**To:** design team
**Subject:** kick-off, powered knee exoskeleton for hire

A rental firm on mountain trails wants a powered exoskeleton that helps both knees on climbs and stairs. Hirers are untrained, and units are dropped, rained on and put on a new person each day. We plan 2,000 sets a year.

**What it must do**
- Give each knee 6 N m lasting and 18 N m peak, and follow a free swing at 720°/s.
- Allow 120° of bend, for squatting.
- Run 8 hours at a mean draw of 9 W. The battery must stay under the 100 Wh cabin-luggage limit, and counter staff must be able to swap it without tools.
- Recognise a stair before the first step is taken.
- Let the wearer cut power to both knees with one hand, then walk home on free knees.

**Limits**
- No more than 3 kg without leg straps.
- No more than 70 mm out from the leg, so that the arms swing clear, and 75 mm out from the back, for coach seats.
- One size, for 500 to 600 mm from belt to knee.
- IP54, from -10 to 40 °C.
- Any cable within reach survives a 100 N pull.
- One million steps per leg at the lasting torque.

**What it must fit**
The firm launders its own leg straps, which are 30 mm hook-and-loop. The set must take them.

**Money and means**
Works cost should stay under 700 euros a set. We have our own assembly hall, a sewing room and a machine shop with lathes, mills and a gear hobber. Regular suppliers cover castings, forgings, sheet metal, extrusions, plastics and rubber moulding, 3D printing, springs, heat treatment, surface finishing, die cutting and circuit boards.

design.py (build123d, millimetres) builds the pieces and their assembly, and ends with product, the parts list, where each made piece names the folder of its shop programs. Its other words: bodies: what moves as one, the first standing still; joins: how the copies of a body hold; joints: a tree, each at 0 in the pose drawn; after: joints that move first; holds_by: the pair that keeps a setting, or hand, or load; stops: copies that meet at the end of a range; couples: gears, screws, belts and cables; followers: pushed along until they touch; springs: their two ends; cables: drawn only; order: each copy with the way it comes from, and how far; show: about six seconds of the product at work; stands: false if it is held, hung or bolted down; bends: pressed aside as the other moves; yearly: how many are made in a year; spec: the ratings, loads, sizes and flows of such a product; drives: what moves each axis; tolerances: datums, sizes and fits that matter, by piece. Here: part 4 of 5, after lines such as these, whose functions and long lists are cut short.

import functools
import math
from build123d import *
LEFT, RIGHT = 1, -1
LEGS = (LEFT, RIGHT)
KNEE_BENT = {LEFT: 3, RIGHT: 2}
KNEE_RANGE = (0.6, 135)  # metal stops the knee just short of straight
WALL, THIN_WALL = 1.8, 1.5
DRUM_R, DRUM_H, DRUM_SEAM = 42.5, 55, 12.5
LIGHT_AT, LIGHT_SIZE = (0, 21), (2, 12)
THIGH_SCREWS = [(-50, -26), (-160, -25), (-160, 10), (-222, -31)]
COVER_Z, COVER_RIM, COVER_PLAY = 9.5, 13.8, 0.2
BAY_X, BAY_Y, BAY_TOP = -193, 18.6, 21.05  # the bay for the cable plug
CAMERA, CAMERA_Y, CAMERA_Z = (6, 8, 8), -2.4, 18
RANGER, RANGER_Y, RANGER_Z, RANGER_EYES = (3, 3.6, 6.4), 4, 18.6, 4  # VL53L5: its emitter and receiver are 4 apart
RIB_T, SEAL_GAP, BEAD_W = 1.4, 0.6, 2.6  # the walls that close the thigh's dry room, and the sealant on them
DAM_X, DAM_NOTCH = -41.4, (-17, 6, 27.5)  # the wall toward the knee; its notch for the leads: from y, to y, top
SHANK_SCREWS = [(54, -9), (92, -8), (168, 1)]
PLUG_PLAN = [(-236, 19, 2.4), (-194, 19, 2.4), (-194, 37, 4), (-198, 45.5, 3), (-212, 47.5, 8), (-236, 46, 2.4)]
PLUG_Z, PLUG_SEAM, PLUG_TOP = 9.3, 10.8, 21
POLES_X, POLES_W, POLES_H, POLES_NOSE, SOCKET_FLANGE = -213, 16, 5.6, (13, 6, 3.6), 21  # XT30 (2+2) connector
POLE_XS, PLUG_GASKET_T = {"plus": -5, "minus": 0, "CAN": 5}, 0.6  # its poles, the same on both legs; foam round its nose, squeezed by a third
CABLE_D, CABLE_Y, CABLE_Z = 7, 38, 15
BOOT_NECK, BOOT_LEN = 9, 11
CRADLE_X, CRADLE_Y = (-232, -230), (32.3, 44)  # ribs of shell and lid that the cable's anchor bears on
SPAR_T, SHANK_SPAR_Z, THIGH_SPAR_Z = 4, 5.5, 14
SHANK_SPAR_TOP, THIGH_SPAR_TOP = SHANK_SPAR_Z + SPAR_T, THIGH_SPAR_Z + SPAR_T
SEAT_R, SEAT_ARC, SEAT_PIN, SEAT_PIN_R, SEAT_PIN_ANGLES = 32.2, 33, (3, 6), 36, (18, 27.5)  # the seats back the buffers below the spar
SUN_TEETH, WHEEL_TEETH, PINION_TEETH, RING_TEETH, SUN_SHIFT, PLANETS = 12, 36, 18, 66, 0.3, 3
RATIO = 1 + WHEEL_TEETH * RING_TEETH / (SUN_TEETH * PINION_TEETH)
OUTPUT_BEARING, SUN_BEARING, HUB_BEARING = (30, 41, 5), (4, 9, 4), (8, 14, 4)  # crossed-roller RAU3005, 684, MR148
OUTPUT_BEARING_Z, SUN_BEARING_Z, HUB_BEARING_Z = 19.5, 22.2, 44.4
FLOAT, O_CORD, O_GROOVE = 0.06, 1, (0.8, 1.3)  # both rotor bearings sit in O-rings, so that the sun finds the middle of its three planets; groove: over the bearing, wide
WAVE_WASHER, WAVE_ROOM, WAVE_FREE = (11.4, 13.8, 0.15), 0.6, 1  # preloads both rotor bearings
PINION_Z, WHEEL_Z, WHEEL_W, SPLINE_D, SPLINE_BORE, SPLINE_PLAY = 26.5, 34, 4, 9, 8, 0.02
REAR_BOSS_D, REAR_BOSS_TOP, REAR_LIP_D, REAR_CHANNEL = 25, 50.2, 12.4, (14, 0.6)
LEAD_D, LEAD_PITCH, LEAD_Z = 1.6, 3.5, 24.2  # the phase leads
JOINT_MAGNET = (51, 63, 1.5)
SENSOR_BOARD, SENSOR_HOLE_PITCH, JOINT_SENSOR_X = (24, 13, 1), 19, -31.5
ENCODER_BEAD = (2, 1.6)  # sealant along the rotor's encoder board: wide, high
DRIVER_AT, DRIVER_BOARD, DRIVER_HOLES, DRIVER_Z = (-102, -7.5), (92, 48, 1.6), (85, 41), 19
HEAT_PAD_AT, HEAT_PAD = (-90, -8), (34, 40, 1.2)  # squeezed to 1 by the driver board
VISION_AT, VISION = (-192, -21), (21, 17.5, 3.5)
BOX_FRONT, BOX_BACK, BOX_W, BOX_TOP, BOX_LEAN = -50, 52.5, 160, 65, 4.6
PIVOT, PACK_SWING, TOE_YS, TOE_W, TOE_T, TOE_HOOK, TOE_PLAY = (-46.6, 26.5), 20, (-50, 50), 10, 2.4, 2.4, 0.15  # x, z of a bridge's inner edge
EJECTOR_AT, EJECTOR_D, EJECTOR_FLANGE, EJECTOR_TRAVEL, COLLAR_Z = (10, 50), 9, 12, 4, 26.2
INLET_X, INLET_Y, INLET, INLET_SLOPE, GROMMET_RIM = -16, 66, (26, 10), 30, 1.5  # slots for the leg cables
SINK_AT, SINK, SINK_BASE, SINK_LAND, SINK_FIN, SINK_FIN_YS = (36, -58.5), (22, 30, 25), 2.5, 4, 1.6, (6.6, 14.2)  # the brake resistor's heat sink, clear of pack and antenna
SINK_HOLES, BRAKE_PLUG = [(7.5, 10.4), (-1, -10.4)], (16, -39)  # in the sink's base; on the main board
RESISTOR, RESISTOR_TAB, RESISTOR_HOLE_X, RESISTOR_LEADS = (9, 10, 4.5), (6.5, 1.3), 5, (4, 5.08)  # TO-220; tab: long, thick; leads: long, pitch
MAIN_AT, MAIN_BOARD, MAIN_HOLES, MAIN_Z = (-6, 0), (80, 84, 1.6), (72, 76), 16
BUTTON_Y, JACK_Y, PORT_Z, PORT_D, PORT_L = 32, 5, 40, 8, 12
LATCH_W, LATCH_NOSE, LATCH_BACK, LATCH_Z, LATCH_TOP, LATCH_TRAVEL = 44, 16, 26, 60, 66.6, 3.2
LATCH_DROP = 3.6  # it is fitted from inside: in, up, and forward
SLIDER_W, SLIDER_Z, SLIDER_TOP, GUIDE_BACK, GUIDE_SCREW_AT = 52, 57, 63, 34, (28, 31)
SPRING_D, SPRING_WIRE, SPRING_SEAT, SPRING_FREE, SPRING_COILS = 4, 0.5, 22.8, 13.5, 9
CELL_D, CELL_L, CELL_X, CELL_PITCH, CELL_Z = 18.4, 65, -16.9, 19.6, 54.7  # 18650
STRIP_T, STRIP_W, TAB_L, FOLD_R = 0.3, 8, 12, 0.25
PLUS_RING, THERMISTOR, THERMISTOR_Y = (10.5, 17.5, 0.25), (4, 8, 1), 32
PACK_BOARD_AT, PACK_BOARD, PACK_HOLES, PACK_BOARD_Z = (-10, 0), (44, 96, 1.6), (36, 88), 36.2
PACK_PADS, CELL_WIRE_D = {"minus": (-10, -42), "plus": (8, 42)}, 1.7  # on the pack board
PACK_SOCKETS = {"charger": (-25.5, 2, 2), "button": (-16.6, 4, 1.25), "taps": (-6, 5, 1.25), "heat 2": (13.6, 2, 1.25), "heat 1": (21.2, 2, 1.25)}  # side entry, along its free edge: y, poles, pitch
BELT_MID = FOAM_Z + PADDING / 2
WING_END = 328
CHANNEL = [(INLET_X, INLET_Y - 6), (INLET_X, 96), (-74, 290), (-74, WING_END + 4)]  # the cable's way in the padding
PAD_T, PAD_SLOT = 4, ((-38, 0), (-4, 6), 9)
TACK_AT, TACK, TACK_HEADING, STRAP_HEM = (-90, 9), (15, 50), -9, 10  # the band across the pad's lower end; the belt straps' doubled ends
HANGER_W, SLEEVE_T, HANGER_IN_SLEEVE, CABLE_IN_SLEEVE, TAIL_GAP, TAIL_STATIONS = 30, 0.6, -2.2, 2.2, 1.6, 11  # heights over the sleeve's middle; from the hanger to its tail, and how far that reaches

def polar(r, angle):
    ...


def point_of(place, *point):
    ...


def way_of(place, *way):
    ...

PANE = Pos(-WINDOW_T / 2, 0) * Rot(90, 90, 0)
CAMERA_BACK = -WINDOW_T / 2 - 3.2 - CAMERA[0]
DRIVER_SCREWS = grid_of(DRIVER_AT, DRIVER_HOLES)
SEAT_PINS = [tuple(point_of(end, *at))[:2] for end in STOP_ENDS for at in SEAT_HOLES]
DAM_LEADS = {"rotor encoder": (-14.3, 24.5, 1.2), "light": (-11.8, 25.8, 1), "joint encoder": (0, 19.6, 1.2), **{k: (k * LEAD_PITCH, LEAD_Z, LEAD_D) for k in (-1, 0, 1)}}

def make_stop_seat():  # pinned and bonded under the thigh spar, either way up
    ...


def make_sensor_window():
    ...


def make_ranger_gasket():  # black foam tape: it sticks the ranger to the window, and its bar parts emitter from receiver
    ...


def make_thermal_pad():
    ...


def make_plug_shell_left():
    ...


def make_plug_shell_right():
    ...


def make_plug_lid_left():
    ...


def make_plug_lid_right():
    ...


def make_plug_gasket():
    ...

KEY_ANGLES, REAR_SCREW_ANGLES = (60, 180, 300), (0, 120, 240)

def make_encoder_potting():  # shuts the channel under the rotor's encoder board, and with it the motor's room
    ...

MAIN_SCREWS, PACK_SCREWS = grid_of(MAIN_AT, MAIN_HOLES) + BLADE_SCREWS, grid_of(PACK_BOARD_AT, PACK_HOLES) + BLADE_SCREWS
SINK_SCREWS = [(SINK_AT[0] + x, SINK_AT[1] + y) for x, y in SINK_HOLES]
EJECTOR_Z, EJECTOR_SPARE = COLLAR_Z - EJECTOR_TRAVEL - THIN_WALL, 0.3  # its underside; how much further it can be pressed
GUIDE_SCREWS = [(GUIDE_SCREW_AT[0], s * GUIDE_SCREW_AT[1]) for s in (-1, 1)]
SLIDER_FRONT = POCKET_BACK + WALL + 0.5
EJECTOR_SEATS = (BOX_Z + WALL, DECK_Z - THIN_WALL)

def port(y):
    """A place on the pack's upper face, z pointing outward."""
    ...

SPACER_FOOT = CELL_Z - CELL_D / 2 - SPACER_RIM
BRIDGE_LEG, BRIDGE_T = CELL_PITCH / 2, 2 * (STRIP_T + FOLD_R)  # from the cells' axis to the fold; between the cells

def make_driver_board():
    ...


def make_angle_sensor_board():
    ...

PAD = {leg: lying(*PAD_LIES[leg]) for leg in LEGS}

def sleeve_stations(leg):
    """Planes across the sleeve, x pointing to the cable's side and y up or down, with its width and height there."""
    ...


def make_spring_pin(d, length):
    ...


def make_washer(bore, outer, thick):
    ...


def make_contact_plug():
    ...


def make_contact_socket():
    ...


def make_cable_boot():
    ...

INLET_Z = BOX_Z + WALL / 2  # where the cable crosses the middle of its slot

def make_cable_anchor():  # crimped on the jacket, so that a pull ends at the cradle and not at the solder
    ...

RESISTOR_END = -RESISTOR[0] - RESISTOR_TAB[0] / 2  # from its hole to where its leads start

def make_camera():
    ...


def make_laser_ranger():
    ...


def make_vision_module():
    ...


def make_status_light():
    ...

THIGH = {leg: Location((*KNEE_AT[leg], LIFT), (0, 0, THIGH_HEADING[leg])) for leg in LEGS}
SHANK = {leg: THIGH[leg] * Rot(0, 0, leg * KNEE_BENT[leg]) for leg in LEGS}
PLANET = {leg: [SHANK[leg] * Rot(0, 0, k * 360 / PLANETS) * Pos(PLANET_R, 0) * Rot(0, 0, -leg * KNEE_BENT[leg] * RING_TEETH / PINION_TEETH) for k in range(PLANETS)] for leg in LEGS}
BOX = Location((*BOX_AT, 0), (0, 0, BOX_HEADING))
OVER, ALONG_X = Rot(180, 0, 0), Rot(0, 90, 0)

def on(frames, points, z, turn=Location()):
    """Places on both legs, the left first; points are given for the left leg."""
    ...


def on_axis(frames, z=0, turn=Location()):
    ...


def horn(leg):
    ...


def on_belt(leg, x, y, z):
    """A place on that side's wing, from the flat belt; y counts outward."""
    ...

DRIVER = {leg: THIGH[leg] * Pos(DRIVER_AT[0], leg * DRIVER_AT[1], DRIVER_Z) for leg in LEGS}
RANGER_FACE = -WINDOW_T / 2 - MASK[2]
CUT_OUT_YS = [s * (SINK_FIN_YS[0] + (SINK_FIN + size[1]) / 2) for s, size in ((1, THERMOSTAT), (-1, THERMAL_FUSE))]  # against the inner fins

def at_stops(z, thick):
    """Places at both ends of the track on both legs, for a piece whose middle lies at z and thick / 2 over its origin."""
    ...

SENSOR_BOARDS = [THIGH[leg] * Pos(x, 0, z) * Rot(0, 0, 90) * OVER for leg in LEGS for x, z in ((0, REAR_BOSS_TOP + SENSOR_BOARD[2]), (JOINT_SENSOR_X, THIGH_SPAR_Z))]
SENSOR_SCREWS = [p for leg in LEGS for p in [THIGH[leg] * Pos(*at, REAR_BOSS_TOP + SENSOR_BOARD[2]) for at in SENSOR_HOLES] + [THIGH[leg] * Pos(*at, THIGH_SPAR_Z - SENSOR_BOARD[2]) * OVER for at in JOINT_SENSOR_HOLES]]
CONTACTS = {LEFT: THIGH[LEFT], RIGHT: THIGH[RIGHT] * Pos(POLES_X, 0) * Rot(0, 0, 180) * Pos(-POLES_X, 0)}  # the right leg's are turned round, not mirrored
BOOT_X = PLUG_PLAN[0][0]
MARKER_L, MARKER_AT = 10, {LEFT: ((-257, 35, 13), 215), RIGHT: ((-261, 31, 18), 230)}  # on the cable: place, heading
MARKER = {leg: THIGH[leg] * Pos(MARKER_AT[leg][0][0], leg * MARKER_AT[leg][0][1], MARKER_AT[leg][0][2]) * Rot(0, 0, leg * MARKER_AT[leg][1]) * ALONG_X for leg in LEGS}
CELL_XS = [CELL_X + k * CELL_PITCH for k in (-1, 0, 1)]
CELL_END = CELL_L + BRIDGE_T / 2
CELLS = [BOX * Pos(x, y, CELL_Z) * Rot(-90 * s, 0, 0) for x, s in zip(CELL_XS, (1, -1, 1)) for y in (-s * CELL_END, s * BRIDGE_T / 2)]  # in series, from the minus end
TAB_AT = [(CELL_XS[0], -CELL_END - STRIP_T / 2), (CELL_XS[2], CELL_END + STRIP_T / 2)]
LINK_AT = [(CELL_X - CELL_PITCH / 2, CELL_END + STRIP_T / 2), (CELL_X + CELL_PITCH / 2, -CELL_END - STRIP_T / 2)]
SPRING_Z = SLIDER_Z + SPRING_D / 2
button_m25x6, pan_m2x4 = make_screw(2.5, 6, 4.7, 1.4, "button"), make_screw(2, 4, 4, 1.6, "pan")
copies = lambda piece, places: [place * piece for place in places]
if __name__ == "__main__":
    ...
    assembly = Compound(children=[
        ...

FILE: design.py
        *copies(make_stop_seat(), at_stops(THIGH_SPAR_Z - SPAR_T / 2, SPAR_T)),  # Stop seat
        *copies(make_spring_pin(*SEAT_PIN), on(THIGH, SEAT_PINS, THIGH_SPAR_Z - SEAT_PIN[1] / 2)),  # Seat pin
        *copies(make_washer(*JOINT_MAGNET), on_axis(SHANK, SHANK_SPAR_TOP)),  # Joint encoder magnet
        *copies(make_angle_sensor_board(), SENSOR_BOARDS),  # Encoder board
        *copies(pan_m2x4, SENSOR_SCREWS),  # Encoder screw, thread lock
        *copies(make_encoder_potting(), [THIGH[leg] * Rot(0, 0, a) * Pos((SENSOR_BOARD[1] + ENCODER_BEAD[0]) / 2, 0, REAR_BOSS_TOP - REAR_CHANNEL[1]) for leg in LEGS for a in (0, 180)]),  # Encoder potting
        *copies(make_driver_board(), DRIVER.values()),  # Driver board
        *copies(make_thermal_pad(), on(THIGH, [HEAT_PAD_AT], THIGH_SPAR_TOP)),  # Thermal pad
        *copies(make_washer(2.7, 6, DRIVER_Z - THIGH_SPAR_TOP), on(THIGH, DRIVER_SCREWS, THIGH_SPAR_TOP)),  # Board spacer
        *copies(button_m25x6, on(THIGH, DRIVER_SCREWS, DRIVER_Z + DRIVER_BOARD[2])),  # Driver screw, thread lock
        *copies(make_vision_module(), on(THIGH, [VISION_AT], THIGH_SPAR_TOP)),  # Vision module
        *copies(make_camera(), [horn(leg) * Pos(CAMERA_BACK, leg * CAMERA_Y, CAMERA_Z) for leg in LEGS]),  # Camera
        *copies(make_laser_ranger(), [horn(leg) * Pos(RANGER_FACE - RANGER[0], leg * RANGER_Y, RANGER_Z) for leg in LEGS]),  # Laser ranger
        *copies(make_ranger_gasket(), [horn(leg) * Pos(RANGER_FACE, leg * RANGER_Y, RANGER_Z) * ALONG_X for leg in LEGS]),  # Ranger gasket
        *copies(make_sensor_window(), [horn(leg) * PANE for leg in LEGS]),  # Sensor window
        *copies(make_status_light(), on(THIGH, [LIGHT_AT], DRUM_H - WALL)),  # Status light
        *copies(make_contact_socket(), CONTACTS.values()),  # Contact socket
        *copies(make_contact_plug(), CONTACTS.values()),  # Contact plug
        *copies(make_plug_gasket(), [place * Pos(POLES_X, PLUG_PLAN[0][1], PLUG_SEAM + POLES_H / 2) * Rot(90, 0, 0) for place in CONTACTS.values()]),  # Plug gasket
        THIGH[LEFT] * make_plug_shell_left(),  # Left plug shell-1
        THIGH[RIGHT] * make_plug_shell_right(),  # Right plug shell-1
        THIGH[LEFT] * make_plug_lid_left(),  # Left plug lid-1
        THIGH[RIGHT] * make_plug_lid_right(),  # Right plug lid-1
        *copies(make_cable_boot(), on(THIGH, [(BOOT_X, CABLE_Y)], CABLE_Z, Rot(0, -90, 0))),  # Cable boot
        *copies(make_cable_anchor(), on(THIGH, [(CRADLE_X[1], CABLE_Y)], CABLE_Z, ALONG_X)),  # Cable anchor
        *copies(make_washer(CABLE_D + 0.6, CABLE_D + 1.8, MARKER_L), [m * Pos(0, 0, -MARKER_L / 2) for m in MARKER.values()]),  # Cable tag
    ])

# ================================================================ product
SIDE = {LEFT: "left", RIGHT: "right"}
UP, DOWN = [0, 0, 1], [0, 0, -1]


def numbered(name, first, last):
    return [f"{name}-{k}" for k in range(first, last + 1)]


def of(leg, name, count=1):
    """That leg's copies of a piece of which each leg has count."""
    return numbered(name, 1 + count * (leg == RIGHT), count * (1 + (leg == RIGHT)))


def one(leg, name):
    return of(leg, name)[0]


def own(leg, name):
    return f"{SIDE[leg].title()} {name}-1"


def put(names, way=None, travel=60, **more):
    return {"put": [names] if isinstance(names, str) else list(names), **({"from": list(way), "travel": travel} if way else {}), **more}


def made(folder, material, finish, **more):
    return {"folder": folder, "material": material, "finish": finish, **more}


def bought(name, material, finish, grams, **more):
    return {"bought": name, "material": material, "finish": finish, "grams": grams, **more}


def both(name, material, finish, **more):
    return {f"{side.title()} {name}": made(f"{name.replace(' ', '_')}_{side}", material, finish, **more) for side in SIDE.values()}


HOUSING_SCREW, OUTPUT_SCREW, CARRIER_SCREW, REAR_SCREW, STOP_SCREW, ENCODER_SCREW, DRIVER_SCREW = (f"{n} screw, thread lock" for n in ("Housing", "Output", "Carrier", "Rear cover", "Stop", "Encoder", "Driver"))
BUCKLE_SCREW, DISH_SCREW, THIGH_CUFF_SCREW, SHANK_CUFF_SCREW, RESISTOR_SCREW = (f"{n} screw, nylon patch" for n in ("Buckle", "Dish", "Thigh cuff", "Shank cuff", "Resistor"))  # liquid lock would craze the plastic round these
MOTOR = "frameless outer-rotor brushless motor 6210, 24N28P, 100 KV, 24 V, 0.55 N m, 1.65 N m peak"
BEARINGS = {"Output": ("crossed-roller bearing RAU3005, 30 x 41 x 5, C0 2.1 kN, 36 N m of tilt", 14, 7), "Sun": ("ball bearing 684ZZ 4 x 9 x 4", 0.7, 0.3), "Hub": ("ball bearing MR148ZZ 8 x 14 x 4", 1.4, 0.7)}
BUCKLE_NAME = "side-release buckle 30 mm, acetal, black"
CARBON, BLACK, CLOTH_BLACK = "#2f3338 plastic", "#1b1c1e plastic", "#1d1e21 fabric"
PIECES = {
    **both("thigh shell", "PC-ABS", CARBON), **both("shank shell", "PC-ABS", CARBON), **both("thigh cover", "PC-ABS", BLACK), **both("shank cover", "PC-ABS", BLACK),
    **both("plug shell", "PA6-GF30", "#303032 plastic"), **both("plug lid", "PA6-GF30", "#303032 plastic"), **both("belt strap", "fabric", CLOTH_BLACK), **both("pad panel", "fabric", "#a7b0bc fabric"),

    **{name: made(name.lower().replace(" ", "_"), material, finish) for name, material, finish in [
        ("Thigh spar", "aluminium 7075-T6", "anodised aluminium"), ("Shank spar", "aluminium 7075-T6", "anodised aluminium"), ("Stop block", "aluminium 6061-T6", "aluminium"), ("Stop seat", "aluminium 7075-T6", "aluminium"), ("Actuator housing", "aluminium 6061-T6", "aluminium"), ("Rear cover", "aluminium 6061-T6", "aluminium"),
        ("Carrier", "aluminium 7075-T6", "aluminium"), ("Carrier cap", "aluminium 7075-T6", "aluminium"), ("Rotor hub", "aluminium 6061-T6", "aluminium"), ("Bearing spacer", "aluminium 6061-T6", "aluminium"),
        ("Sun gear shaft", "case-hardening steel 16MnCr5", "steel"), ("Planet pinion", "case-hardening steel 16MnCr5", "steel"), ("Planet wheel", "case-hardening steel 16MnCr5", "steel"), ("Ring gear", "alloy steel 42CrMo4", "steel"),
        ("Lip seal", "rubber NBR", "black rubber"), ("Stop pad", "TPU", "#c8a24a rubber"), ("Sensor window", "PC", "clear"),
        ("Thermal pad", "silicone", "#7f9fc4 rubber"),  # a ceramic-filled gap pad
        ("Hip pad", "fabric", CLOTH_BLACK),  # foam laminated with cloth on both sides
        ("Cuff plate", "aluminium 7075-T6", "#1b1c1e anodised"), ("Cuff pad", "foam", "black foam"), ("Cell cushion", "foam", "black foam"), ("Contact gasket", "foam", "black foam"), ("Plug gasket", "foam", "black foam"), ("Ranger gasket", "foam", "black foam"), ("Ejector", "acetal (POM)", BLACK), ("Ejector spring", "stainless steel 304", "stainless steel"),
        ("Box base", "PC-ABS V0", BLACK), ("Box housing", "PC-ABS V0", BLACK), ("Latch", "acetal (POM)", BLACK), ("Latch guide", "PC-ABS V0", BLACK),
        ("Latch spring", "stainless steel 304", "stainless steel"), ("Pack case", "PC-ABS V0", "#242528 plastic"), ("Pack floor", "PC-ABS V0", BLACK), ("Cell spacer", "PC-ABS V0", BLACK),
        ("Cell tab", "nickel silver", "nickel"), ("Cell link", "nickel silver", "nickel"), ("Cell bridge", "nickel silver", "nickel"),  # weldable nickel alloy strip: 2.4 milliohm a link, 0.04 W at the lasting current
        ("Main board", "FR4", "green"), ("Pack board", "FR4", "green"), ("Driver board", "FR4", "green"), ("Encoder board", "FR4", "green"),
        ("Belt face", "fabric", CLOTH_BLACK), ("Belt padding", "foam", "dark grey foam"), ("Belt lining", "fabric", CLOTH_BLACK), ("Belt stiffener", "PP", BLACK), ("Carrying loop", "fabric", CLOTH_BLACK)]},
    "Belt binding": bought("nylon binding tape 22 mm, by the metre", "fabric", "#141517 fabric", 11), "Pad binding": bought("nylon binding tape 18 mm, by the metre", "fabric", "#141517 fabric", 3.5),
    **{f"{side.title()} {end} hem": bought("nylon binding tape 9 mm, by the metre", "fabric", "#141517 fabric", 0.3) for side in SIDE.values() for end in ("rear", "front")},
    **{f"{side.title()} sleeve": bought("seamed nylon sleeving 60 mm flat, by the metre", "fabric", "#c9c9cc fabric", 7) for side in SIDE.values()},
    **{f"{side.title()} hanger strap": bought("polyester webbing 30 mm, by the metre", "fabric", CLOTH_BLACK, 11) for side in SIDE.values()},
    "Belt keeper": bought("polyester webbing 25 mm, by the metre", "fabric", CLOTH_BLACK, 2.1), **{n: bought(f"polyester webbing {w} mm, by the metre", "fabric", "#25262a fabric", g) for n, w, g in (("Pad band", TACK[0], 0.6), ("Strap end", STRAP_HEM, 0.3))},
    "Buckle plug": bought(f"ladder-lock plug of {BUCKLE_NAME}", "pom", BLACK, 6), "Buckle socket": bought(f"screw-on socket of {BUCKLE_NAME}", "pom", BLACK, 5.5),
    "Motor stator": bought(MOTOR, "laminated silicon steel", "steel", 63), "Motor winding": bought(MOTOR, "copper", "copper", 42), "Motor rotor": bought(MOTOR, "steel ring with neodymium magnets", "nickel", 68),
    **{f"{name} bearing {part} ring": bought(what, "bearing steel", "ground steel", grams) for name, (what, *masses) in BEARINGS.items() for part, grams in zip(("outer", "inner"), masses)},
    "Needle bearing": bought("needle roller and cage bearing K3 x 5 x 9", "bearing steel", "bright steel", 0.4), "Thrust washer": bought("hardened shim washer 3 x 6 x 0.3, DIN 988", "spring steel", "bright steel", 0.05),
    "Planet pin": bought("needle roller 3 x 19.8, DIN 5402-3, sorted 0 to -4 um (h5)", "bearing steel", "ground steel", 1.1), "Output dowel": bought("hardened dowel pin 3 m6 x 8, steel, ISO 8734", "hardened steel", "ground steel", 0.44),
    "Ring key pin": bought("hardened dowel pin 2 m6 x 4, steel, ISO 8734", "hardened steel", "ground steel", 0.1), "Seat pin": bought("spring pin 3 x 6, steel, ISO 8752", "spring steel", "blackened steel", 0.2),
    "Wave washer": bought(f"wave washer for a 14 mm bearing, 11.4 x 13.8 x 0.15, {WAVE_FREE} high when free, 6 N fitted", "spring steel", "bright steel", 0.06, flexible=True), "Gear grease": bought("synthetic gear grease, NLGI 1, with EP additives", "grease", "#c9b36a plastic", 1.5),
    **{name: bought("neutral-cure silicone potting compound", "silicone", "black rubber", grams) for name, grams in (("Lead potting", 0.2), ("Encoder potting", 0.05))},
    **{f"{side.title()} thigh seal": bought("MS polymer sealant, solvent-free", "polyether rubber", "black rubber", 2.3) for side in SIDE.values()},
    **{f"{name} O-ring": bought(f"O-ring {bearing[1]} x {O_CORD}, NBR 90", "rubber NBR", "black rubber", 0.04) for name, bearing in (("Sun", SUN_BEARING), ("Hub", HUB_BEARING))},
    "Seam strip": bought("self-adhesive closed-cell EPDM foam strip 2 x 2.5, by the metre", "foam", "black foam", 0.3),
    "Brake resistor": bought("thick-film power resistor TO-220, 25 ohm, 50 W on a heat sink", "ceramic and epoxy", BLACK, 2),
    "Brake heat sink": bought("finned heat sink for TO-220, 22 x 30 x 25, 14 K/W", "aluminium", "black anodised aluminium", 14, threads=[{"male": False, "d": 3, "pitch": 0.5, "from": [RESISTOR_HOLE_X, 0, 0], "to": [RESISTOR_HOLE_X, 0, SINK_LAND]}]),
    "Brake thermostat": bought("bimetal thermostat KSD9700, opens at 65 C, 5 A, with leads", "PBT and brass", "white plastic", 1.5), "Brake thermal fuse": bought("thermal fuse 102 C, 2 A, radial", "phenolic", BLACK, 0.3),
    "Rotor encoder magnet": bought("encoder magnet 6 x 2.5, magnetised across", "neodymium", "nickel", 0.5), "Joint encoder magnet": bought("bonded ring magnet 63 x 51 x 1.5, 26 poles on its face", "bonded neodymium", "dark grey", 9),
    HOUSING_SCREW: {"bought": "ISO7380 M3x8"}, **{n: {"bought": "ISO4762 M3x10"} for n in (OUTPUT_SCREW, STOP_SCREW)}, **{n: {"bought": "ISO10642 M3x10"} for n in (CARRIER_SCREW, BUCKLE_SCREW)}, THIGH_CUFF_SCREW: {"bought": "ISO10642 M3x16"}, SHANK_CUFF_SCREW: {"bought": "ISO10642 M3x8"}, RESISTOR_SCREW: {"bought": "ISO7045 M3x5"},
    **{n: {"bought": "ISO7380 M2.5x6"} for n in (REAR_SCREW, DRIVER_SCREW, DISH_SCREW)}, ENCODER_SCREW: {"bought": "ISO7045 M2x4"}, "Shell screw": {"bought": "TAPPING 2.9x13"}, "Box screw": {"bought": "TAPPING 2.9x13"}, "Small tapping screw": {"bought": "TAPPING 2.2x6.5"},
    "Belt washer": bought("large washer M3, 3.2 x 9 x 0.8, ISO 7093", "stainless steel", "stainless steel", 0.35), "Board spacer": bought("nylon washer 2.7 x 6 x 1", "nylon", "white plastic", 0.03),
    "Thigh cuff spacer": bought("aluminium spacer 3.2 x 8 x 10.5", "aluminium", "aluminium", 1.2), "Shank cuff spacer": bought("aluminium spacer 3.2 x 8 x 2", "aluminium", "aluminium", 0.23),
    "Battery cell": bought("lithium-ion cell 18650, 3.6 V 3.35 Ah, 10 A", "steel can", "#3a7d5c plastic", 47), "Cell insulator": bought("self-adhesive fishpaper ring for 18650 cells", "card", "#4d6b57 plastic", 0.05),
    "Cell thermistor": bought("NTC film thermistor 10k, with leads and plug", "polyimide", "#c98a2b plastic", 0.2),
    "Blade header": bought("battery blade header, 5 poles, 4 mm pitch, 15 A a pole", "PA66 and brass", BLACK, 4), "Blade socket": bought("battery blade socket, 5 poles, 4 mm pitch, 15 A a pole", "PA66 and brass", BLACK, 3),
    "Power and stop button": bought("latching push switch, two poles, 8 mm snap-in, 30 V 0.5 A, IP65, with a 105 mm lead", "nylon", BLACK, 2.5), "Charging socket": bought("sealed DC socket 5.5 x 2.1, 8 mm snap-in, 30 V 3 A, IP67, with 80 mm leads", "nylon and brass", BLACK, 2.5),
    "Socket cap": bought("tethered silicone cap for a DC socket 5.5 x 2.1", "silicone", "black rubber", 0.3),
    "Contact plug": bought("XT30 (2+2) cable connector, 15 A, 30 A peak, its solder cups potted", "PA66 and brass", "#d8b21c plastic", 3), "Contact socket": bought("XT30 (2+2) panel connector, 15 A, 30 A peak", "PA66 and brass", "#d8b21c plastic", 2),
    "Cable boot": bought("strain relief boot, moulded on the 7 mm leg cable", "rubber", "black rubber", 0.9), "Inlet grommet": bought("oval grommet 26 x 10, moulded on the 7 mm leg cable", "rubber", "black rubber", 0.9),
    "Cable anchor": bought("crimp flange for a 7 mm cable, hex-crimped on the jacket", "brass", "nickel", 0.9), "Cable tag": bought("heat-shrink cable marker 9 x 10", "polyolefin", "white plastic", 0.2),
    "Camera": bought("camera module OV2640, 120 degrees, 3.3 V 0.2 W", "plastic and glass", BLACK, 1), "Laser ranger": bought("time-of-flight ranging module VL53L5, 3.3 V 0.2 W, with a 70 mm flat lead", "plastic and glass", BLACK, 0.3),
    "Vision module": bought("ESP32-S3 camera processor module with antenna, 21 x 17.5, 5 V 1 W", "FR4", "dark green", 3), "Status light": bought("LED light bar 12 x 2, 3.3 V 10 mA, with resistor and lead", "PC", "#0c0c0e plastic", 0.3),
}


SMALL_SCREWS = iter(numbered("Small tapping screw", 1, len(MAIN_SCREWS + SINK_SCREWS + GUIDE_SCREWS + PACK_SCREWS) + len(LEGS)))
MAIN_SCREW_SET, SINK_SCREW_SET, GUIDE_SCREW_SET, PACK_SCREW_SET = ([next(SMALL_SCREWS) for _ in places] for places in (MAIN_SCREWS, SINK_SCREWS, GUIDE_SCREWS, PACK_SCREWS))
PLUG_SCREW = dict(zip(LEGS, SMALL_SCREWS))


def leg_bodies(leg):
    name = SIDE[leg]
    links = lambda piece, thigh, shank: (of(leg, piece, thigh + shank)[:thigh], of(leg, piece, thigh + shank)[thigh:])
    shared = [links("Shell screw", len(THIGH_SCREWS), len(SHANK_SCREWS)), links("Cuff plate", 2, 2), links("Cuff pad", 2, 2)]
    every = lambda *pieces: [c for piece in pieces for c in (of(leg, piece) if isinstance(piece, str) else of(leg, *piece))]
    return {
        f"{name} hanger": [own(leg, n) for n in ("pad panel", "rear hem", "front hem", "sleeve", "hanger strap")] + every("Hip pad", "Pad binding", "Belt keeper", "Pad band", "Buckle plug", "Cable tag"),
        f"{name} thigh": [own(leg, n) for n in ("thigh shell", "thigh cover", "thigh seal", "plug shell", "plug lid")] + [c for s in shared for c in s[0]] + [PLUG_SCREW[leg]] + every(
            "Thigh spar", "Buckle socket", (BUCKLE_SCREW, 2), ("Thigh cuff spacer", 4), (THIGH_CUFF_SCREW, 4), "Actuator housing", (HOUSING_SCREW, 6), "Output bearing outer ring", "Ring gear", ("Ring key pin", 3), "Gear grease", "Motor stator", "Motor winding", "Lead potting", "Hub bearing outer ring",
            "Hub O-ring", ("Encoder potting", 2), "Wave washer", "Rear cover", (REAR_SCREW, 3), "Lip seal", ("Stop pad", 2), ("Stop seat", 2), ("Seat pin", 4), ("Encoder board", 2), (ENCODER_SCREW, 4), "Driver board", "Thermal pad", ("Board spacer", 4), (DRIVER_SCREW, 4), "Vision module", "Camera", "Laser ranger",
            "Ranger gasket", "Sensor window", "Status light", "Contact socket", "Contact plug", "Plug gasket", "Cable boot", "Cable anchor"),
        f"{name} shank": [own(leg, "shank shell"), own(leg, "shank cover")] + [c for s in shared for c in s[1]] + every(
            "Shank spar", "Carrier", "Carrier cap", (CARRIER_SCREW, 3), ("Planet pin", 3), ("Thrust washer", 6), ("Output dowel", 2), (OUTPUT_SCREW, 6), "Output bearing inner ring", "Sun bearing outer ring", "Sun O-ring", "Bearing spacer",
            "Stop block", (STOP_SCREW, 2), "Joint encoder magnet", ("Shank cuff spacer", 4), (SHANK_CUFF_SCREW, 4), DISH_SCREW),
        f"{name} rotor": every("Motor rotor", "Rotor hub", "Sun gear shaft", "Rotor encoder magnet", "Sun bearing inner ring", "Hub bearing inner ring"),
        **{f"{name} planet {k + 1}": [of(leg, piece, PLANETS)[k] for piece in ("Planet pinion", "Planet wheel", "Needle bearing")] for k in range(PLANETS)},
    }


def leg_joins(leg):
    def each(piece, count, to, how):
        return [[c, to if to[-1].isdigit() else one(leg, to), how] for c in of(leg, piece, count)]

    shell, cover = own(leg, "thigh shell"), own(leg, "thigh cover")
    pairs = [
        ("Output bearing outer ring", 1, "Actuator housing", "glue"), ("Output bearing inner ring", 1, "Carrier", "glue"), ("Ring gear", 1, "Actuator housing", "glue"), ("Ring key pin", 3, "Actuator housing", "glue"),
        ("Motor stator", 1, "Actuator housing", "glue"), ("Motor rotor", 1, "Rotor hub", "glue"), ("Sun gear shaft", 1, "Rotor hub", "press"), ("Rotor encoder magnet", 1, "Rotor hub", "glue"),
        ("Sun bearing outer ring", 1, "Sun O-ring", "press"), ("Hub bearing outer ring", 1, "Hub O-ring", "press"), ("Hub bearing inner ring", 1, "Rotor hub", "glue"),  # the sun slides in its bearing, so cover and rotor lift off
        ("Encoder potting", 2, "Rear cover", "glue"), ("Thigh cuff spacer", 4, cover, "glue"), ("Plug gasket", 1, "Contact plug", "glue"), ("Ranger gasket", 1, "Sensor window", "glue"),
        ("Planet pin", 3, "Carrier", "glue"), ("Output dowel", 2, "Carrier", "press"), ("Lead potting", 1, "Actuator housing", "glue"), ("Stop pad", 2, "Thigh spar", "glue"), ("Stop seat", 2, "Thigh spar", "glue"), ("Seat pin", 4, "Thigh spar", "press"), ("Lip seal", 1, "Thigh spar", "glue"),
        ("Joint encoder magnet", 1, "Shank spar", "glue"), ("Thermal pad", 1, "Thigh spar", "glue"), ("Camera", 1, cover, "glue"), ("Laser ranger", 1, "Ranger gasket", "glue"), ("Contact socket", 1, cover, "glue"),
        ("Sensor window", 1, shell, "glue"), ("Status light", 1, shell, "glue"), ("Contact plug", 1, own(leg, "plug lid"), "glue"), ("Cable anchor", 1, own(leg, "plug lid"), "glue"),
        ("Vision module", 1, "Thigh spar", "glue"),  # on an insulating adhesive tape that is not drawn
        ("Buckle plug", 1, own(leg, "hanger strap"), "clamp"),  # the ladder lock pinches the tail under the loaded strap
        ("Pad binding", 1, "Hip pad", "sew"), ("Belt keeper", 1, "Hip pad", "sew"), ("Pad band", 1, "Hip pad", "sew"), ("Strap end", 1, own(leg, "belt strap"), "sew"), ("Hip pad", 1, own(leg, "hanger strap"), "sew"), ("Hip pad", 1, own(leg, "sleeve"), "sew"), ("Pad binding", 1, own(leg, "pad panel"), "sew"),
    ]
    return [j for pair in pairs for j in each(*pair)] + [
        *[[w, p, "glue"] for w, p in zip(of(leg, "Planet wheel", PLANETS), of(leg, "Planet pinion", PLANETS))], *[[a, b, "glue"] for a, b in zip(of(leg, "Cuff pad", 4), of(leg, "Cuff plate", 4))],
        *[[own(leg, "thigh seal"), other, "glue"] for other in (shell, cover, one(leg, "Thigh spar"), one(leg, "Contact socket"), one(leg, "Sensor window"))],
        *[[pin, of(leg, "Stop seat", 2)[k // 2], "press"] for k, pin in enumerate(of(leg, "Seat pin", 4))], [own(leg, "plug shell"), shell, "snap"], [own(leg, "plug shell"), own(leg, "plug lid"), "glue"], [one(leg, "Inlet grommet"), "Box base-1", "glue"],
        [own(leg, "rear hem"), own(leg, "pad panel"), "sew"], [own(leg, "front hem"), own(leg, "pad panel"), "sew"], [own(leg, "belt strap"), "Belt binding-1", "sew"],
    ]


CABLE_FREE = {LEFT: [(66, -106, 44), (38, -104, 32), (10, -111, 21.5)], RIGHT: [(103, 208, 82), (76, 228, 56), (41, 241, 38)]}  # between wing and pad


def leg_joints(leg):
    name, knee = SIDE[leg], THIGH[leg].position
    return [
        {"name": f"{name} hanger", "type": "ball", "on": "belt", "moves": f"{name} hanger", "at": CABLE_FREE[leg][-1], "axis": [1, 0, 0], "slack": True, "holds_by": "hand"},
        {"name": f"{name} hip", "type": "ball", "on": f"{name} hanger", "moves": f"{name} thigh", "at": point_of(THIGH[leg], BOOT_X - BOOT_LEN, leg * CABLE_Y, CABLE_Z), "axis": way_of(THIGH[leg], 0, -1, 0), "slack": True, "holds_by": "hand"},
        {"name": f"{name} knee", "type": "hinge", "on": f"{name} thigh", "moves": f"{name} shank", "at": knee + Vector(0, 0, THIGH_SPAR_TOP), "axis": [0, 0, leg], "range": [angle - KNEE_BENT[leg] for angle in KNEE_RANGE]},
        {"name": f"{name} rotor", "type": "hinge", "on": f"{name} thigh", "moves": f"{name} rotor", "at": knee + Vector(0, 0, HUB_BEARING_Z + 2), "axis": [0, 0, leg]},
        *[{"name": f"{name} planet {k + 1}", "type": "hinge", "on": f"{name} shank", "moves": f"{name} planet {k + 1}", "at": point_of(p, 0, 0, WHEEL_Z), "axis": [0, 0, leg]} for k, p in enumerate(PLANET[leg])],
    ]


def leg_couples(leg):
    name = SIDE[leg]
    return [
        *[{"follows": f"{name} planet {k + 1}", "drive": f"{name} knee", "ratio": -RING_TEETH / PINION_TEETH, "between": [pinion, one(leg, "Ring gear")]} for k, pinion in enumerate(of(leg, "Planet pinion", PLANETS))],
        {"follows": f"{name} rotor", "drive": f"{name} knee", "ratio": RATIO, "between": [one(leg, "Sun gear shaft"), of(leg, "Planet wheel", PLANETS)[0]]},
    ]


def leg_order(leg):
    name, c = SIDE[leg], functools.partial(of, leg)
    group = lambda title, *steps: {"group": f"{name} {title}", "steps": list(steps)}
    take = lambda title, way, travel=60: put(f"@{name} {title}", way, travel)
    bearing = lambda kind: [one(leg, f"{kind} bearing {part} ring") for part in ("outer", "inner")]
    outward, rearward = way_of(horn(leg), 1, 0, 0), way_of(THIGH[leg], 0, leg, 0)
    return [
        *[group(f"planet {k + 1}", put(c("Planet pinion", 3)[k]), put(c("Planet wheel", 3)[k], UP, 15), put(c("Needle bearing", 3)[k], UP, 15)) for k in range(PLANETS)],
        group("carrier", put(c("Carrier")), put(c("Planet pin", 3), UP, 25), put(c("Sun O-ring"), UP, 20), put(bearing("Sun"), UP, 25), put(c("Output dowel", 2), DOWN, 12)),
        group("rotor", put(c("Rotor hub")), put(c("Sun gear shaft"), DOWN, 15), put(c("Motor rotor"), DOWN, 15), put(c("Rotor encoder magnet"), UP, 8), put(bearing("Hub"), UP, 8)),
        group("thigh spar", put(c("Thigh spar")), put(c("Stop seat", 2), DOWN, 10), put(c("Seat pin", 4), DOWN, 10), put(c("Stop pad", 2), UP, 10), put(c("Encoder board", 2)[1], DOWN, 10), put(c(ENCODER_SCREW, 4)[2:], DOWN, 12)),
        group("shank spar", put(c("Shank spar")), put(c("Joint encoder magnet"), UP, 15), put(c("Stop block"), UP, 15), put(c(STOP_SCREW, 2), DOWN, 15)),
        group("rear cover", put(c("Rear cover")), put(c("Wave washer"), DOWN, 35), put(c("Hub O-ring"), DOWN, 35)),
        group("window", put(c("Sensor window")), put(c("Ranger gasket"), -outward, 5), put(c("Laser ranger"), -outward, 5)),
        group("thigh shell", put(own(leg, "thigh shell")), put(c("Status light"), DOWN, 50), take("window", DOWN, 15)),
        group("thigh cover", put(own(leg, "thigh cover")), put(c("Contact socket"), UP, 20), put(c("Camera"), outward, 15)),
        group("plug", put(own(leg, "plug lid")), put(c("Contact plug"), UP, 15), put(c("Cable boot") + c("Cable anchor"), UP, 15), put(own(leg, "plug shell"), UP, 20), put(PLUG_SCREW[leg], UP, 15), put(c("Plug gasket"), -rearward, 10)),
        group(
            "module", put(c("Actuator housing")), put(bearing("Output"), UP, 20), put(c("Gear grease"), UP, 15), put(c("Ring gear"), UP, 15), *[put(pin, way_of(THIGH[leg], *polar(1, a), 0), 6) for pin, a in zip(c("Ring key pin", 3), KEY_ANGLES)], take("carrier", UP, 35),
            put(c("Thrust washer", 6)[::2], UP, 20), *[take(f"planet {k + 1}", UP, 20) for k in range(PLANETS)], put(c("Thrust washer", 6)[1::2], UP, 10), put(c("Carrier cap"), UP, 10), put(c(CARRIER_SCREW, 3), UP, 15),
            put(c("Motor stator") + c("Motor winding"), UP, 25), put(c("Lead potting"), in_place="poured"), take("rotor", UP, 25), take("rear cover", UP, 35),
            *[put(screw, way_of(THIGH[leg], *polar(1, a), 0), 10) for screw, a in zip(c(REAR_SCREW, 3), REAR_SCREW_ANGLES)], put(c("Encoder board", 2)[0], UP, 10), put(c(ENCODER_SCREW, 4)[:2], UP, 10), put(c("Encoder potting", 2), in_place="poured"),
            take("thigh spar", DOWN, 20), put(c(HOUSING_SCREW, 6), DOWN, 20), put(c("Lip seal"), DOWN, 15), put(c("Bearing spacer"), DOWN, 15), take("shank spar", DOWN, 20), put(c(OUTPUT_SCREW, 6), DOWN, 15),
            put(c("Thermal pad") + c("Board spacer", 4) + c("Vision module"), UP, 40), put(c("Driver board"), UP, 40), put(c(DRIVER_SCREW, 4), UP, 40),
            # The spar is laid in the cover, and all leads are plugged from above; those of status light and ranger are long enough for the shell to lie beside. The shell is set on the wet sealant.
            take("thigh cover", DOWN, 30), put(own(leg, "shank shell"), UP), put(own(leg, "thigh seal"), in_place="poured"), take("thigh shell", UP), put(own(leg, "shank cover"), DOWN, 20), put(c("Shell screw", 7) + c(DISH_SCREW), DOWN, 30),
            put(c("Buckle socket"), DOWN, 15), put(c(BUCKLE_SCREW, 2), DOWN, 20), put(c("Thigh cuff spacer", 4) + c("Shank cuff spacer", 4), DOWN, 15), put(c("Cuff plate", 4), DOWN, 15), put(c(THIGH_CUFF_SCREW, 4) + c(SHANK_CUFF_SCREW, 4), DOWN, 25),
            put(c("Cuff pad", 4), DOWN, 10), take("plug", rearward, 20),
        ),
        group(
            "hanger", put(c("Hip pad")), put(c("Pad binding"), in_place="wound"), put(own(leg, "pad panel"), UP, 20), put([own(leg, "rear hem"), own(leg, "front hem")], UP, 20),
            put(c("Pad band"), UP, 10), put(c("Belt keeper"), DOWN, 10), put(own(leg, "sleeve"), DOWN, 30), put(own(leg, "hanger strap"), in_place="threaded"), put(c("Buckle plug"), along=own(leg, "hanger strap")), put(c("Cable tag"), UP, 50),
        ),
    ]


BOX_X, BOX_Y = way_of(BOX, 1, 0, 0), way_of(BOX, 0, 1, 0)
PACK_PIVOT, PACK_UNHOOK = point_of(BOX, PIVOT[0], 0, PIVOT[1]), way_of(BOX * Rot(0, -PACK_SWING, 0), TOE_HOOK + 0.5, 0, 0)
PACK = ["Pack floor-1", "Pack case-1", "Pack board-1", "Blade socket-1", "Power and stop button-1", "Charging socket-1", "Socket cap-1", *PACK_SCREW_SET]
PACK += [c for name, count in (("Battery cell", 6), ("Cell insulator", 6), ("Cell thermistor", 2), ("Cell spacer", 4), ("Cell tab", 2), ("Cell bridge", 3), ("Cell link", 2), ("Cell cushion", 2)) for c in numbered(name, 1, count)]
CELL_ROWS = (("Battery cell-1", "Battery cell-4", "Battery cell-5"), ("Battery cell-2", "Battery cell-3", "Battery cell-6"))
WAIST_JOINS = [
    ["Blade header-1", "Main board-1", "solder"], ["Blade socket-1", "Pack board-1", "solder"], ["Pack case-1", "Pack floor-1", "weld"], ["Power and stop button-1", "Pack case-1", "snap"], ["Charging socket-1", "Pack case-1", "snap"],
    ["Blade socket-1", "Pack floor-1", "glue"], ["Socket cap-1", "Charging socket-1", "press"], ["Contact gasket-1", "Box housing-1", "glue"], ["Cell thermistor-1", "Battery cell-3", "glue"], ["Cell thermistor-2", "Battery cell-4", "glue"],
    *[[f"Cell insulator-{k + 1}", f"Battery cell-{k + 1}", "glue"] for k in range(6)], *[[f"Cell bridge-{k // 2 + 1}", f"Battery cell-{k + 1}", "weld"] for k in range(6)],
    *[[f"Cell spacer-{k + 1}", cell, "glue"] for k in range(4) for cell in CELL_ROWS[k // 2]], *[[f"Cell spacer-{k}", "Pack floor-1", "glue"] for k in (2, 4)],
    *[[f"Cell tab-{tab}", f"Battery cell-{cell}", "weld"] for tab, cell in ((1, 1), (2, 6))], *[[f"Cell link-{link}", f"Battery cell-{cell}", "weld"] for link, cell in ((1, 2), (1, 3), (2, 4), (2, 5))],
    ["Cell cushion-1", "Cell link-2", "glue"], ["Cell cushion-2", "Cell link-1", "glue"], ["Seam strip-1", "Box base-1", "glue"], ["Latch guide-1", "Box housing-1", "glue"],
    ["Brake thermostat-1", "Brake heat sink-1", "glue"], ["Brake thermal fuse-1", "Brake heat sink-1", "glue"],
    *[[name, "Belt face-1", "sew"] for name in ("Belt binding-1", "Belt stiffener-1", "Carrying loop-1")], ["Belt padding-1", "Belt face-1", "glue"], ["Belt lining-1", "Belt binding-1", "sew"],
]
WAIST_ORDER = [
    *[{"group": f"cell {k}", "steps": [put(f"Battery cell-{k}"), put(f"Cell insulator-{k}", way_of(place, 0, 0, 1), 5)]} for k, place in enumerate(CELLS, 1)],
    {"group": "cells", "steps": [
        put("Cell spacer-1"), *[put(f"@cell {k}", -BOX_Y, 70) for k in (1, 4, 5)], put("Cell spacer-2", -BOX_Y, 30), put(numbered("Cell bridge", 1, 3), BOX_Y, 10), *[put(f"@cell {k}", BOX_Y, 10) for k in (2, 3, 6)], put("Cell spacer-3", BOX_Y, 60), put("Cell spacer-4", BOX_Y, 30),
        put(["Cell tab-1", "Cell link-2"], -BOX_Y, 10), put(["Cell tab-2", "Cell link-1"], BOX_Y, 10), put("Cell cushion-1", -BOX_Y, 10), put("Cell cushion-2", BOX_Y, 10), put(numbered("Cell thermistor", 1, 2), DOWN, 10)]},
    {"group": "pack board", "steps": [put("Pack board-1"), put("Blade socket-1", DOWN, 10)]},
    # The two power leads are soldered into the board before it goes in, and to the tabs at the block's open ends once the cells are on, minus first.
    # All plugs then go in from the open front. The leads of button and socket are threaded through the case's holes; both parts hang outside until the case is welded, and are then snapped in.
    {"group": "pack", "steps": [put("Pack floor-1"), put("@pack board", UP, 20), put(PACK_SCREW_SET, UP, 20), put("@cells", UP, 30), put("Pack case-1", UP, 45), put(["Power and stop button-1", "Charging socket-1"], -BOX_X, 20), put("Socket cap-1", way_of(BOX * port(JACK_Y), 0, 0, 1), 10)]},
    {"group": "housing", "steps": [put("Box housing-1"), put("Latch-1", path=[BOX_X * LATCH_TRAVEL, [0, 0, -LATCH_DROP], BOX_X * (SLIDER_FRONT - LATCH_NOSE - LATCH_TRAVEL), [0, 0, -60]]), put("Latch spring-1", DOWN, 60), put("Latch guide-1", DOWN, 60), put(GUIDE_SCREW_SET, DOWN, 60)]},
    {"group": "brake", "steps": [put("Brake heat sink-1"), put("Brake resistor-1", UP, 30), put(f"{RESISTOR_SCREW}-1", UP, 30), put(["Brake thermostat-1", "Brake thermal fuse-1"], UP, 30)]},
    put("Belt face-1"), put("Belt stiffener-1", UP, 20), put("Box base-1", UP, 20), put("Main board-1", UP, 20), put("Blade header-1", UP, 20), put(MAIN_SCREW_SET, UP, 20), put(numbered("Inlet grommet", 1, 2), UP, 20),
    put("@brake", UP, 20), put(SINK_SCREW_SET, UP, 30), put("Seam strip-1", UP, 10), put("Ejector spring-1", UP, 20), put("Ejector-1", UP, 20), put("@housing", UP, 40), put("Contact gasket-1", UP, 15),
    put(numbered("Belt washer", 1, 4), DOWN, 10), put(numbered("Box screw", 1, 4), DOWN, 20), put("Carrying loop-1", -BOX_X, 30), put("Belt padding-1", in_place="wound"), put("Belt lining-1", in_place="wound"), put("Belt binding-1", in_place="wound"),
    *[put(own(leg, "belt strap"), in_place="wound") for leg in LEGS], put(numbered("Strap end", 1, 2), UP, 5),
    put("@pack", turn={"at": PACK_PIVOT, "axis": -BOX_Y, "angle": PACK_SWING}, path=[PACK_UNHOOK, [0, 0, 45]], aside={"Latch-1": BOX_X * LATCH_TRAVEL}),
]


def cable(d, finish, *points):
    """Through (body, point) or (body, point, direction); where no direction is given it runs from the point before to the one after."""
    spots = [Vector(p[1]) for p in points]
    ways = [Vector(p[2]) if len(p) > 2 else (spots[min(k + 1, len(spots) - 1)] - s).normalized() + (s - spots[max(k - 1, 0)]).normalized() if 0 < k < len(spots) - 1 else spots[min(k + 1, len(spots) - 1)] - spots[max(k - 1, 0)] for k, (p, s) in enumerate(zip(points, spots))]
    return {"d": d, "finish": finish, "through": [[p[0], s, w.normalized()] for p, s, w in zip(points, spots, ways)]}


def channel_x(y):
    (x0, y0), (x1, y1) = CHANNEL[1:3]
    return x0 + (x1 - x0) * min(max((y - y0) / (y1 - y0), 0), 1)


def in_wing(leg, y):
    """The cable's place and direction in the padding."""
    here, ahead = (on_belt(leg, channel_x(v), v, BELT_MID).position for v in (y, y + 0.5))
    return "belt", here, ahead - here


LEG_PLUG_Y, LEG_PLUG_Z, CAN_PLUG = 40, MAIN_Z + MAIN_BOARD[2] + 3, (INLET_X + 13, 38.5)  # on the main board


def through_inlet(leg, along):
    """The cable's place and direction in its grommet."""
    slant = way_of(BOX, 0, -leg, -math.tan(math.radians(INLET_SLOPE))).normalized()
    return "belt", point_of(BOX, INLET_X, -leg * INLET_Y, INLET_Z) + slant * along, slant


def can_branch(leg):
    at = lambda x, y, z: ("belt", point_of(BOX, x, -leg * y, z))
    return cable(1.4, "grey rubber", (*at(INLET_X + CABLE_D / 2, LEG_PLUG_Y + 12, LEG_PLUG_Z - 2.8), BOX_X + leg * BOX_Y), (*at(*CAN_PLUG, LEG_PLUG_Z - 1.4), leg * BOX_Y))


def leg_cable(leg):
    thigh, hanger = f"{SIDE[leg]} thigh", f"{SIDE[leg]} hanger"
    pad = lambda x, y, z: (hanger, point_of(PAD[leg], x, leg * y, z))
    (x0, y0), (x1, y1), _ = PAD_SLOT
    marker, out = MARKER[leg], way_of(THIGH[leg], -1, 0, 0)
    return cable(
        CABLE_D, "black rubber", ("belt", point_of(BOX, INLET_X, -leg * LEG_PLUG_Y, LEG_PLUG_Z), -leg * BOX_Y), through_inlet(leg, -6), through_inlet(leg, 5.5), *[in_wing(leg, y) for y in (83, 104, *range(118, 250, 7), 266, 290, WING_END)],
        *[("belt", p) for p in CABLE_FREE[leg]], pad(42, 12, PAD_T + 4.2), pad(x1 + 8, y1 + 1, PAD_T + 3.9), pad(x0 - 8, y0 - 0.5, -4.6),
        *[(hanger, plane.from_local_coords((w / 2 - 12, leg * CABLE_IN_SLEEVE))) for plane, w, _ in sleeve_stations(leg)[-3::-2]],
        (hanger, marker.position, -way_of(marker, 0, 0, 1)), *[(thigh, point_of(THIGH[leg], x, leg * CABLE_Y, CABLE_Z), -out) for x in (BOOT_X - BOOT_LEN, POLES_X - POLES_W / 2)],
    )


POLES_Z, SENSOR_LEAD = COVER_Z + THIN_WALL + POLES_H / 2, 4.4  # the contacts' axis; from an encoder's chip to its wires, which leave at the board's back
DRIVER_PLUGS = {"motor": (41.5, 0), "rotor encoder": (40.5, -13), "joint encoder": (40.5, 13), "light": (32, 20.5), "supply": (-41.5, 8), "CAN": (-42.6, -3.4), "vision": (-42.6, -12.2)}  # on the driver board

SUPPLY_PINS = {"plus": -2.5, "minus": 2.5}  # from the middle of its supply socket; the board is the same on both legs
# The ways from the socket to the driver; on the right the poles lie the other way round, and the CAN pair passes over the supply.
LEAD_WAYS = {
    LEFT: {"plus": [(-213.5, -6.5, 20.4), (-190, -6.5, 23.4)], "minus": [(-208.5, -4, 20), (-190, -2, 23.5)], "CAN": [(-204.5, 0, 18), (-190, 3, 22.5), (-169.5, 1.5, 26), (-156.5, -7.5, 26)]},
    RIGHT: {"plus": [(-204, -2.5, 18), (-188, -3, 23), (-164.5, -10.5, 23.5)], "minus": [(-209, -4, 19.5), (-190, -6.5, 23), (-165, -15.5, 24)], "CAN": [(-214, -4, 20), (-203, -9.5, 23), (-189, -7.5, 26), (-172, -3, 26.4)]},
}

def thigh_cables(leg):
    body, out = f"{SIDE[leg]} thigh", way_of(THIGH[leg], -1, 0, 0)
    over_board = lambda x, y: (body, point_of(DRIVER[leg], x, y, DRIVER_BOARD[2] + 6.5))
    at = lambda x, y, z: (body, point_of(THIGH[leg], x, leg * y, z))
    plug = lambda name, dy=0: (body, point_of(DRIVER[leg], DRIVER_PLUGS[name][0], DRIVER_PLUGS[name][1] + dy, DRIVER_BOARD[2] + 1.6))
    from_pole = lambda name: [(body, point_of(CONTACTS[leg], POLES_X + POLE_XS[name], BAY_Y - 12, POLES_Z), way_of(CONTACTS[leg], 0, -1, 0)), *[at(*p) for p in LEAD_WAYS[leg][name]]]
    down_the_drum = lambda angle, foot: [at(*polar(r, angle), z) for r, z in ((31, 49.8), (36.6, 48.4), (38.7, 43))] + [(*at(*polar(38.3, angle), foot), DOWN)]
    through_dam = lambda name: [(*at(DAM_X + s * BEAD_W / 2, *DAM_LEADS[name][:2]), out) for s in (0.5, -1)]
    crossing = lambda y, z: [at(-51, y, z)] * (leg == RIGHT)  # the encoders' leads change sides there
    eye = lambda x, y, z: (body, point_of(horn(leg), x, leg * y, z))
    return [
        *[cable(2.2, colour, *from_pole(name), (*plug("supply", SUPPLY_PINS[name]), -out)) for colour, name in (("red rubber", "plus"), ("black rubber", "minus"))],
        cable(1.4, "grey rubber", *from_pole("CAN"), plug("CAN")),
        *[cable(LEAD_D, colour, (*at(-28, leg * k * LEAD_PITCH, LEAD_Z), out), *through_dam(leg * k), (*plug("motor", k * LEAD_PITCH), out)) for colour, k in (("red rubber", -1), ("black rubber", 0), ("blue rubber", 1))],
        cable(1.2, "grey rubber", (*at(-SENSOR_LEAD, 0, REAR_BOSS_TOP + SENSOR_BOARD[2]), Vector(0, 0, 0.6) + out), at(-14, -3, 52), *down_the_drum(202, 29), *through_dam("rotor encoder"), *crossing(-5, 27), (*plug("rotor encoder"), out)),
        cable(1.2, "grey rubber", (*at(JOINT_SENSOR_X - SENSOR_LEAD, 0, THIGH_SPAR_Z), UP), *through_dam("joint encoder"), *crossing(-9, 20), (*plug("joint encoder"), out)),
        cable(1, "white rubber", (*at(LIGHT_AT[0] - 2.5, LIGHT_AT[1], DRUM_H - WALL - 1), out), at(-18, 12, 50.8), *down_the_drum(198, 29.6), *through_dam("light"), at(-51, -9.5, 28.8), at(-61, -4.5, 28.8), over_board(10, -2), over_board(-7, 3), over_board(-6, 12), over_board(14, 15), plug("light")),
        cable(0.4, "#c98a2b plastic", (*eye(CAMERA_BACK + 2, CAMERA_Y, CAMERA_Z + CAMERA[2] / 2), UP), eye(CAMERA_BACK - 1, 0, 24.2), at(-210, -32, 23), (*at(VISION_AT[0] - 9, VISION_AT[1] - 3, THIGH_SPAR_TOP + 1.4), -out)),
        cable(0.4, "#c98a2b plastic", (*eye(RANGER_FACE - RANGER[0], RANGER_Y, RANGER_Z + 2), -way_of(horn(leg), 1, 0, 0)), at(-213, -38, 20.6), at(-216.5, -27, 20.4), at(-227, -21, 20.4), at(-228, -13, 20.4), at(-219, -12, 20.4), at(-210, -17, 20), (*at(VISION_AT[0] - 9, VISION_AT[1] + 2, THIGH_SPAR_TOP + 1.4), -out)),
        *[cable(0.7, colour, (*at(VISION_AT[0] + 9, VISION_AT[1] + 5 + leg * dy, THIGH_SPAR_TOP + 1.6), -out), at(-164, -12 + leg * (dy - 5), 20.4), (*plug("vision", dy), -out)) for colour, dy in (("red rubber", -1.5), ("black rubber", -0.5), ("white rubber", 0.5), ("yellow rubber", 1.5))],
    ]


def socket_pin(name, pin):
    """Where a pin of one of the pack board's sockets lies along the edge."""
    y, poles, pitch = PACK_SOCKETS[name]
    return y + pitch * ((poles + 1) / 2 - pin)


SERVICE_LOOPS = {  # of the button and of the charging socket's two poles
    "button": [(-33.5, 30, 38.5), (-34, 22.5, 34), (-39, -9, 34.5), (-36, -27, 33.5), (-42.5, -32, 37), (-46, -27.5, 43), (-41, -18.5, 43)],
    "plus": [(-31.5, 2, 34), (-32.5, -6.5, 34), (-33, -33, 36), (-38.5, -38.5, 38.5), (-43.5, -33, 40), (-38, -25.5, 40)],
    "minus": [(-33.5, 1.5, 39), (-34.5, -6, 36), (-34, -33, 35), (-38.5, -37, 38), (-42, -33, 40), (-38.5, -27.5, 40)],
}


def pack_cables():
    at = lambda x, y, z: ("pack", point_of(BOX, x, y, z))
    top, edge = PACK_BOARD_Z + PACK_BOARD[2], PACK_BOARD_AT[0] - PACK_BOARD[0] / 2
    tab, fold, end, back, under_cells = CELL_Z - TAB_L + 1.5, CELL_Z - BRIDGE_LEG - BRIDGE_T / 2, CELL_END + 1.6, BOX_FRONT + PORT_L + 0.5, SPACER_FOOT - 0.8
    pad = lambda name: (*at(PACK_BOARD_AT[0] + PACK_PADS[name][0], PACK_PADS[name][1], top), DOWN)
    into = lambda y: [(*at(edge + dx, y, top + 2.2), BOX_X) for dx in (-1, 2.5)]
    # A lead from the cells runs out over its socket, and turns back into it in a loop that lets the plug be drawn.
    looped = lambda y: [(*at(edge + 6, y, under_cells), -BOX_X), (*at(edge - 9, y, under_cells), -BOX_X), (*at(edge - 12.5, y, under_cells - 3.5), DOWN), (*at(edge - 9, y, under_cells - 7), BOX_X), *into(y)]
    bridge = lambda k, side: (*at(CELL_XS[k], 0, fold - 0.3), side * BOX_Y)
    link = lambda k: (*at(LINK_AT[k][0], math.copysign(end - 0.8, LINK_AT[k][1]), CELL_Z - 3), DOWN)
    # The junctions between the cells, from the minus end: 3.6, 7.2, 10.8, 14.4 and 18 V. Each goes to the pin of its number.
    junctions = [
        [bridge(0, 1), at(-33, 5, under_cells), at(-22, 5, under_cells), at(-19.5, 0.5, 42.8)],
        [link(0), at(-28, 65, 44), at(-37, 60, 42.6), at(-39, 53, 42.6), at(-33, 46, 42.6), at(-22, 32, 41.8), at(-20, 14, 41.4), at(-20.5, 0, 41.4)],
        [bridge(1, -1), at(-19, -5, under_cells)],
        [link(1), at(-6, -66, 44.5), at(2, -61, 43.2), at(5.5, -54, 43.2), at(0, -42, 43), at(-14, -20, 42), at(-19, -9.5, 42)],
        [bridge(2, -1), at(-3, -8, under_cells)],
    ]
    heat_way = {1: lambda dx: [at(CELL_X - 2 + dx, 23 - dx, under_cells)], 2: lambda dx: [at(-11 + dx, -21, 43), at(-11 + dx, -8, 41.8), at(-11 + dx, 5, 42), at(-16, 12.8 + dx, under_cells)]}
    return [
        cable(2, "black rubber", at(TAB_AT[0][0], -end, tab), at(-45, -53, 42), at(-41, -43.5, 43.5), (*at(-26.5, -42, 44), BOX_X), pad("minus")),
        cable(2, "red rubber", at(TAB_AT[-1][0], end, tab), at(10.5, 58, 42), at(10, 47, 43), (*at(4.5, 42, 44), -BOX_X), pad("plus")),
        *[cable(0.8, "white rubber", *way, *looped(socket_pin("taps", pin))) for pin, way in enumerate(junctions, 1)],
        *[cable(0.6, "yellow rubber", (*at(CELL_X + dx, s * (THERMISTOR_Y - THERMISTOR[1] / 2), CELL_Z - CELL_D / 2 - 0.3), -s * BOX_Y), *heat_way[k](dx), *looped(socket_pin(f"heat {k}", 1.5 + s * dx))) for k, s in ((1, 1), (2, -1)) for dx in (-0.5, 0.5)],
        cable(1.4, "grey rubber", (*at(back, BUTTON_Y, PORT_Z), BOX_X), *[at(*p) for p in SERVICE_LOOPS["button"]], *into(PACK_SOCKETS["button"][0])),
        *[cable(1, colour, (*at(back, JACK_Y + s, PORT_Z), BOX_X), *[at(*p) for p in SERVICE_LOOPS[pole]], *into(socket_pin("charger", pin))) for colour, pole, s, pin in (("red rubber", "plus", 1, 1), ("black rubber", "minus", -1, 2))],
    ]


def brake_cables():
    """From the bus through thermal fuse, resistor and thermostat, and back to the chopper's transistor."""
    at = lambda x, y, z: ("belt", point_of(BOX, x, y, z))
    front, floor, z = SINK_AT[0] - SINK[0] / 2, MAIN_Z + SINK_BASE, MAIN_Z + MAIN_BOARD[2] + 2.4
    thermostat, fuse = (SINK_AT[1] + y for y in CUT_OUT_YS)
    lead = lambda s: (*at(SINK_AT[0] + RESISTOR_HOLE_X + RESISTOR_END - RESISTOR_LEADS[0], SINK_AT[1] + s * RESISTOR_LEADS[1] / 2, MAIN_Z + SINK_LAND + RESISTOR[2] / 2), -BOX_X)
    pin = lambda s: (*at(BRAKE_PLUG[0] + s, BRAKE_PLUG[1], z), -BOX_Y)
    return [
        cable(0.8, "red rubber", pin(-1), at(15.5, -56, 19.6), at(18.5, -65, 19.4), (*at(front, fuse, floor + 0.9), BOX_X)),
        cable(0.8, "red rubber", lead(-1), at(21.8, (fuse + SINK_AT[1] - RESISTOR_LEADS[1] / 2) / 2, 22), (*at(front, fuse, floor + 3.3), BOX_X)),
        cable(0.8, "red rubber", lead(1), at(21.5, (thermostat + SINK_AT[1] + RESISTOR_LEADS[1] / 2) / 2, 23), (*at(front, thermostat, floor + 5), BOX_X)),
        cable(0.8, "black rubber", pin(1), at(18.4, -46, z), (*at(front, thermostat, floor + 1.5), BOX_X)),
    ]


def stride(left, right, seconds=0.7):
    return {"move": {"left knee": left, "right knee": right}, "seconds": seconds}


product = {
    "name": "Powered knee exoskeleton",
    "yearly": 2000,
    "pieces": PIECES,
    "bodies": {"belt": ["Box base-1"], "pack": PACK, "latch": ["Latch-1"], "ejector": ["Ejector-1"], **leg_bodies(LEFT), **leg_bodies(RIGHT)},
    "joins": WAIST_JOINS + leg_joins(LEFT) + leg_joins(RIGHT),
    "joints": leg_joints(LEFT) + leg_joints(RIGHT) + [
        {"name": "latch", "type": "slide", "on": "belt", "moves": "latch", "at": point_of(BOX, LATCH_BACK, 0, LATCH_Z), "axis": BOX_X, "range": [0, LATCH_TRAVEL]},
        # The pack swings out on its toes, and is then lifted off them.
        {"name": "pack", "type": "hinge", "on": "belt", "moves": "pack", "at": PACK_PIVOT, "axis": -BOX_Y, "range": [0, PACK_SWING], "holds_by": ["Latch-1", "Pack case-1"], "after": {"latch": LATCH_TRAVEL}},
        {"name": "ejector", "type": "slide", "on": "belt", "moves": "ejector", "at": point_of(BOX, *EJECTOR_AT, COLLAR_Z), "axis": UP, "range": [-EJECTOR_SPARE, EJECTOR_TRAVEL]},
    ],
    "couples": leg_couples(LEFT) + leg_couples(RIGHT),
    "stops": [{"joint": f"{SIDE[leg]} knee", "at": angle - KNEE_BENT[leg], "between": [one(leg, "Stop block"), pad]} for leg in LEGS for angle, pad in zip(KNEE_RANGE, of(leg, "Stop pad", 2))],
    "bends": [[pad, one(leg, "Stop block")] for leg in LEGS for pad in of(leg, "Stop pad", 2)],
    "followers": [{"joint": "ejector", "between": ["Ejector-1", "Pack floor-1"], "toward": 1}],
    "springs": [
        {"copy": "Latch spring-1", "from": ["latch", point_of(BOX, SPRING_SEAT, 0, SPRING_Z)], "to": ["belt", point_of(BOX, GUIDE_BACK, 0, SPRING_Z)]},
        {"copy": "Ejector spring-1", "from": ["belt", point_of(BOX, *EJECTOR_AT, EJECTOR_SEATS[0])], "to": ["ejector", point_of(BOX, *EJECTOR_AT, EJECTOR_SEATS[1])]},
    ],
    # 0.55 N m (1.65 peak) x 12 x 0.92; no brake, so that the knee swings freely without power.
    "drives": [{"joint": f"{SIDE[leg]} knee", "by": [one(leg, "Motor stator"), one(leg, "Motor rotor")], "rated": 6, "peak": 18, "speed": 720, "brake": False} for leg in LEGS],
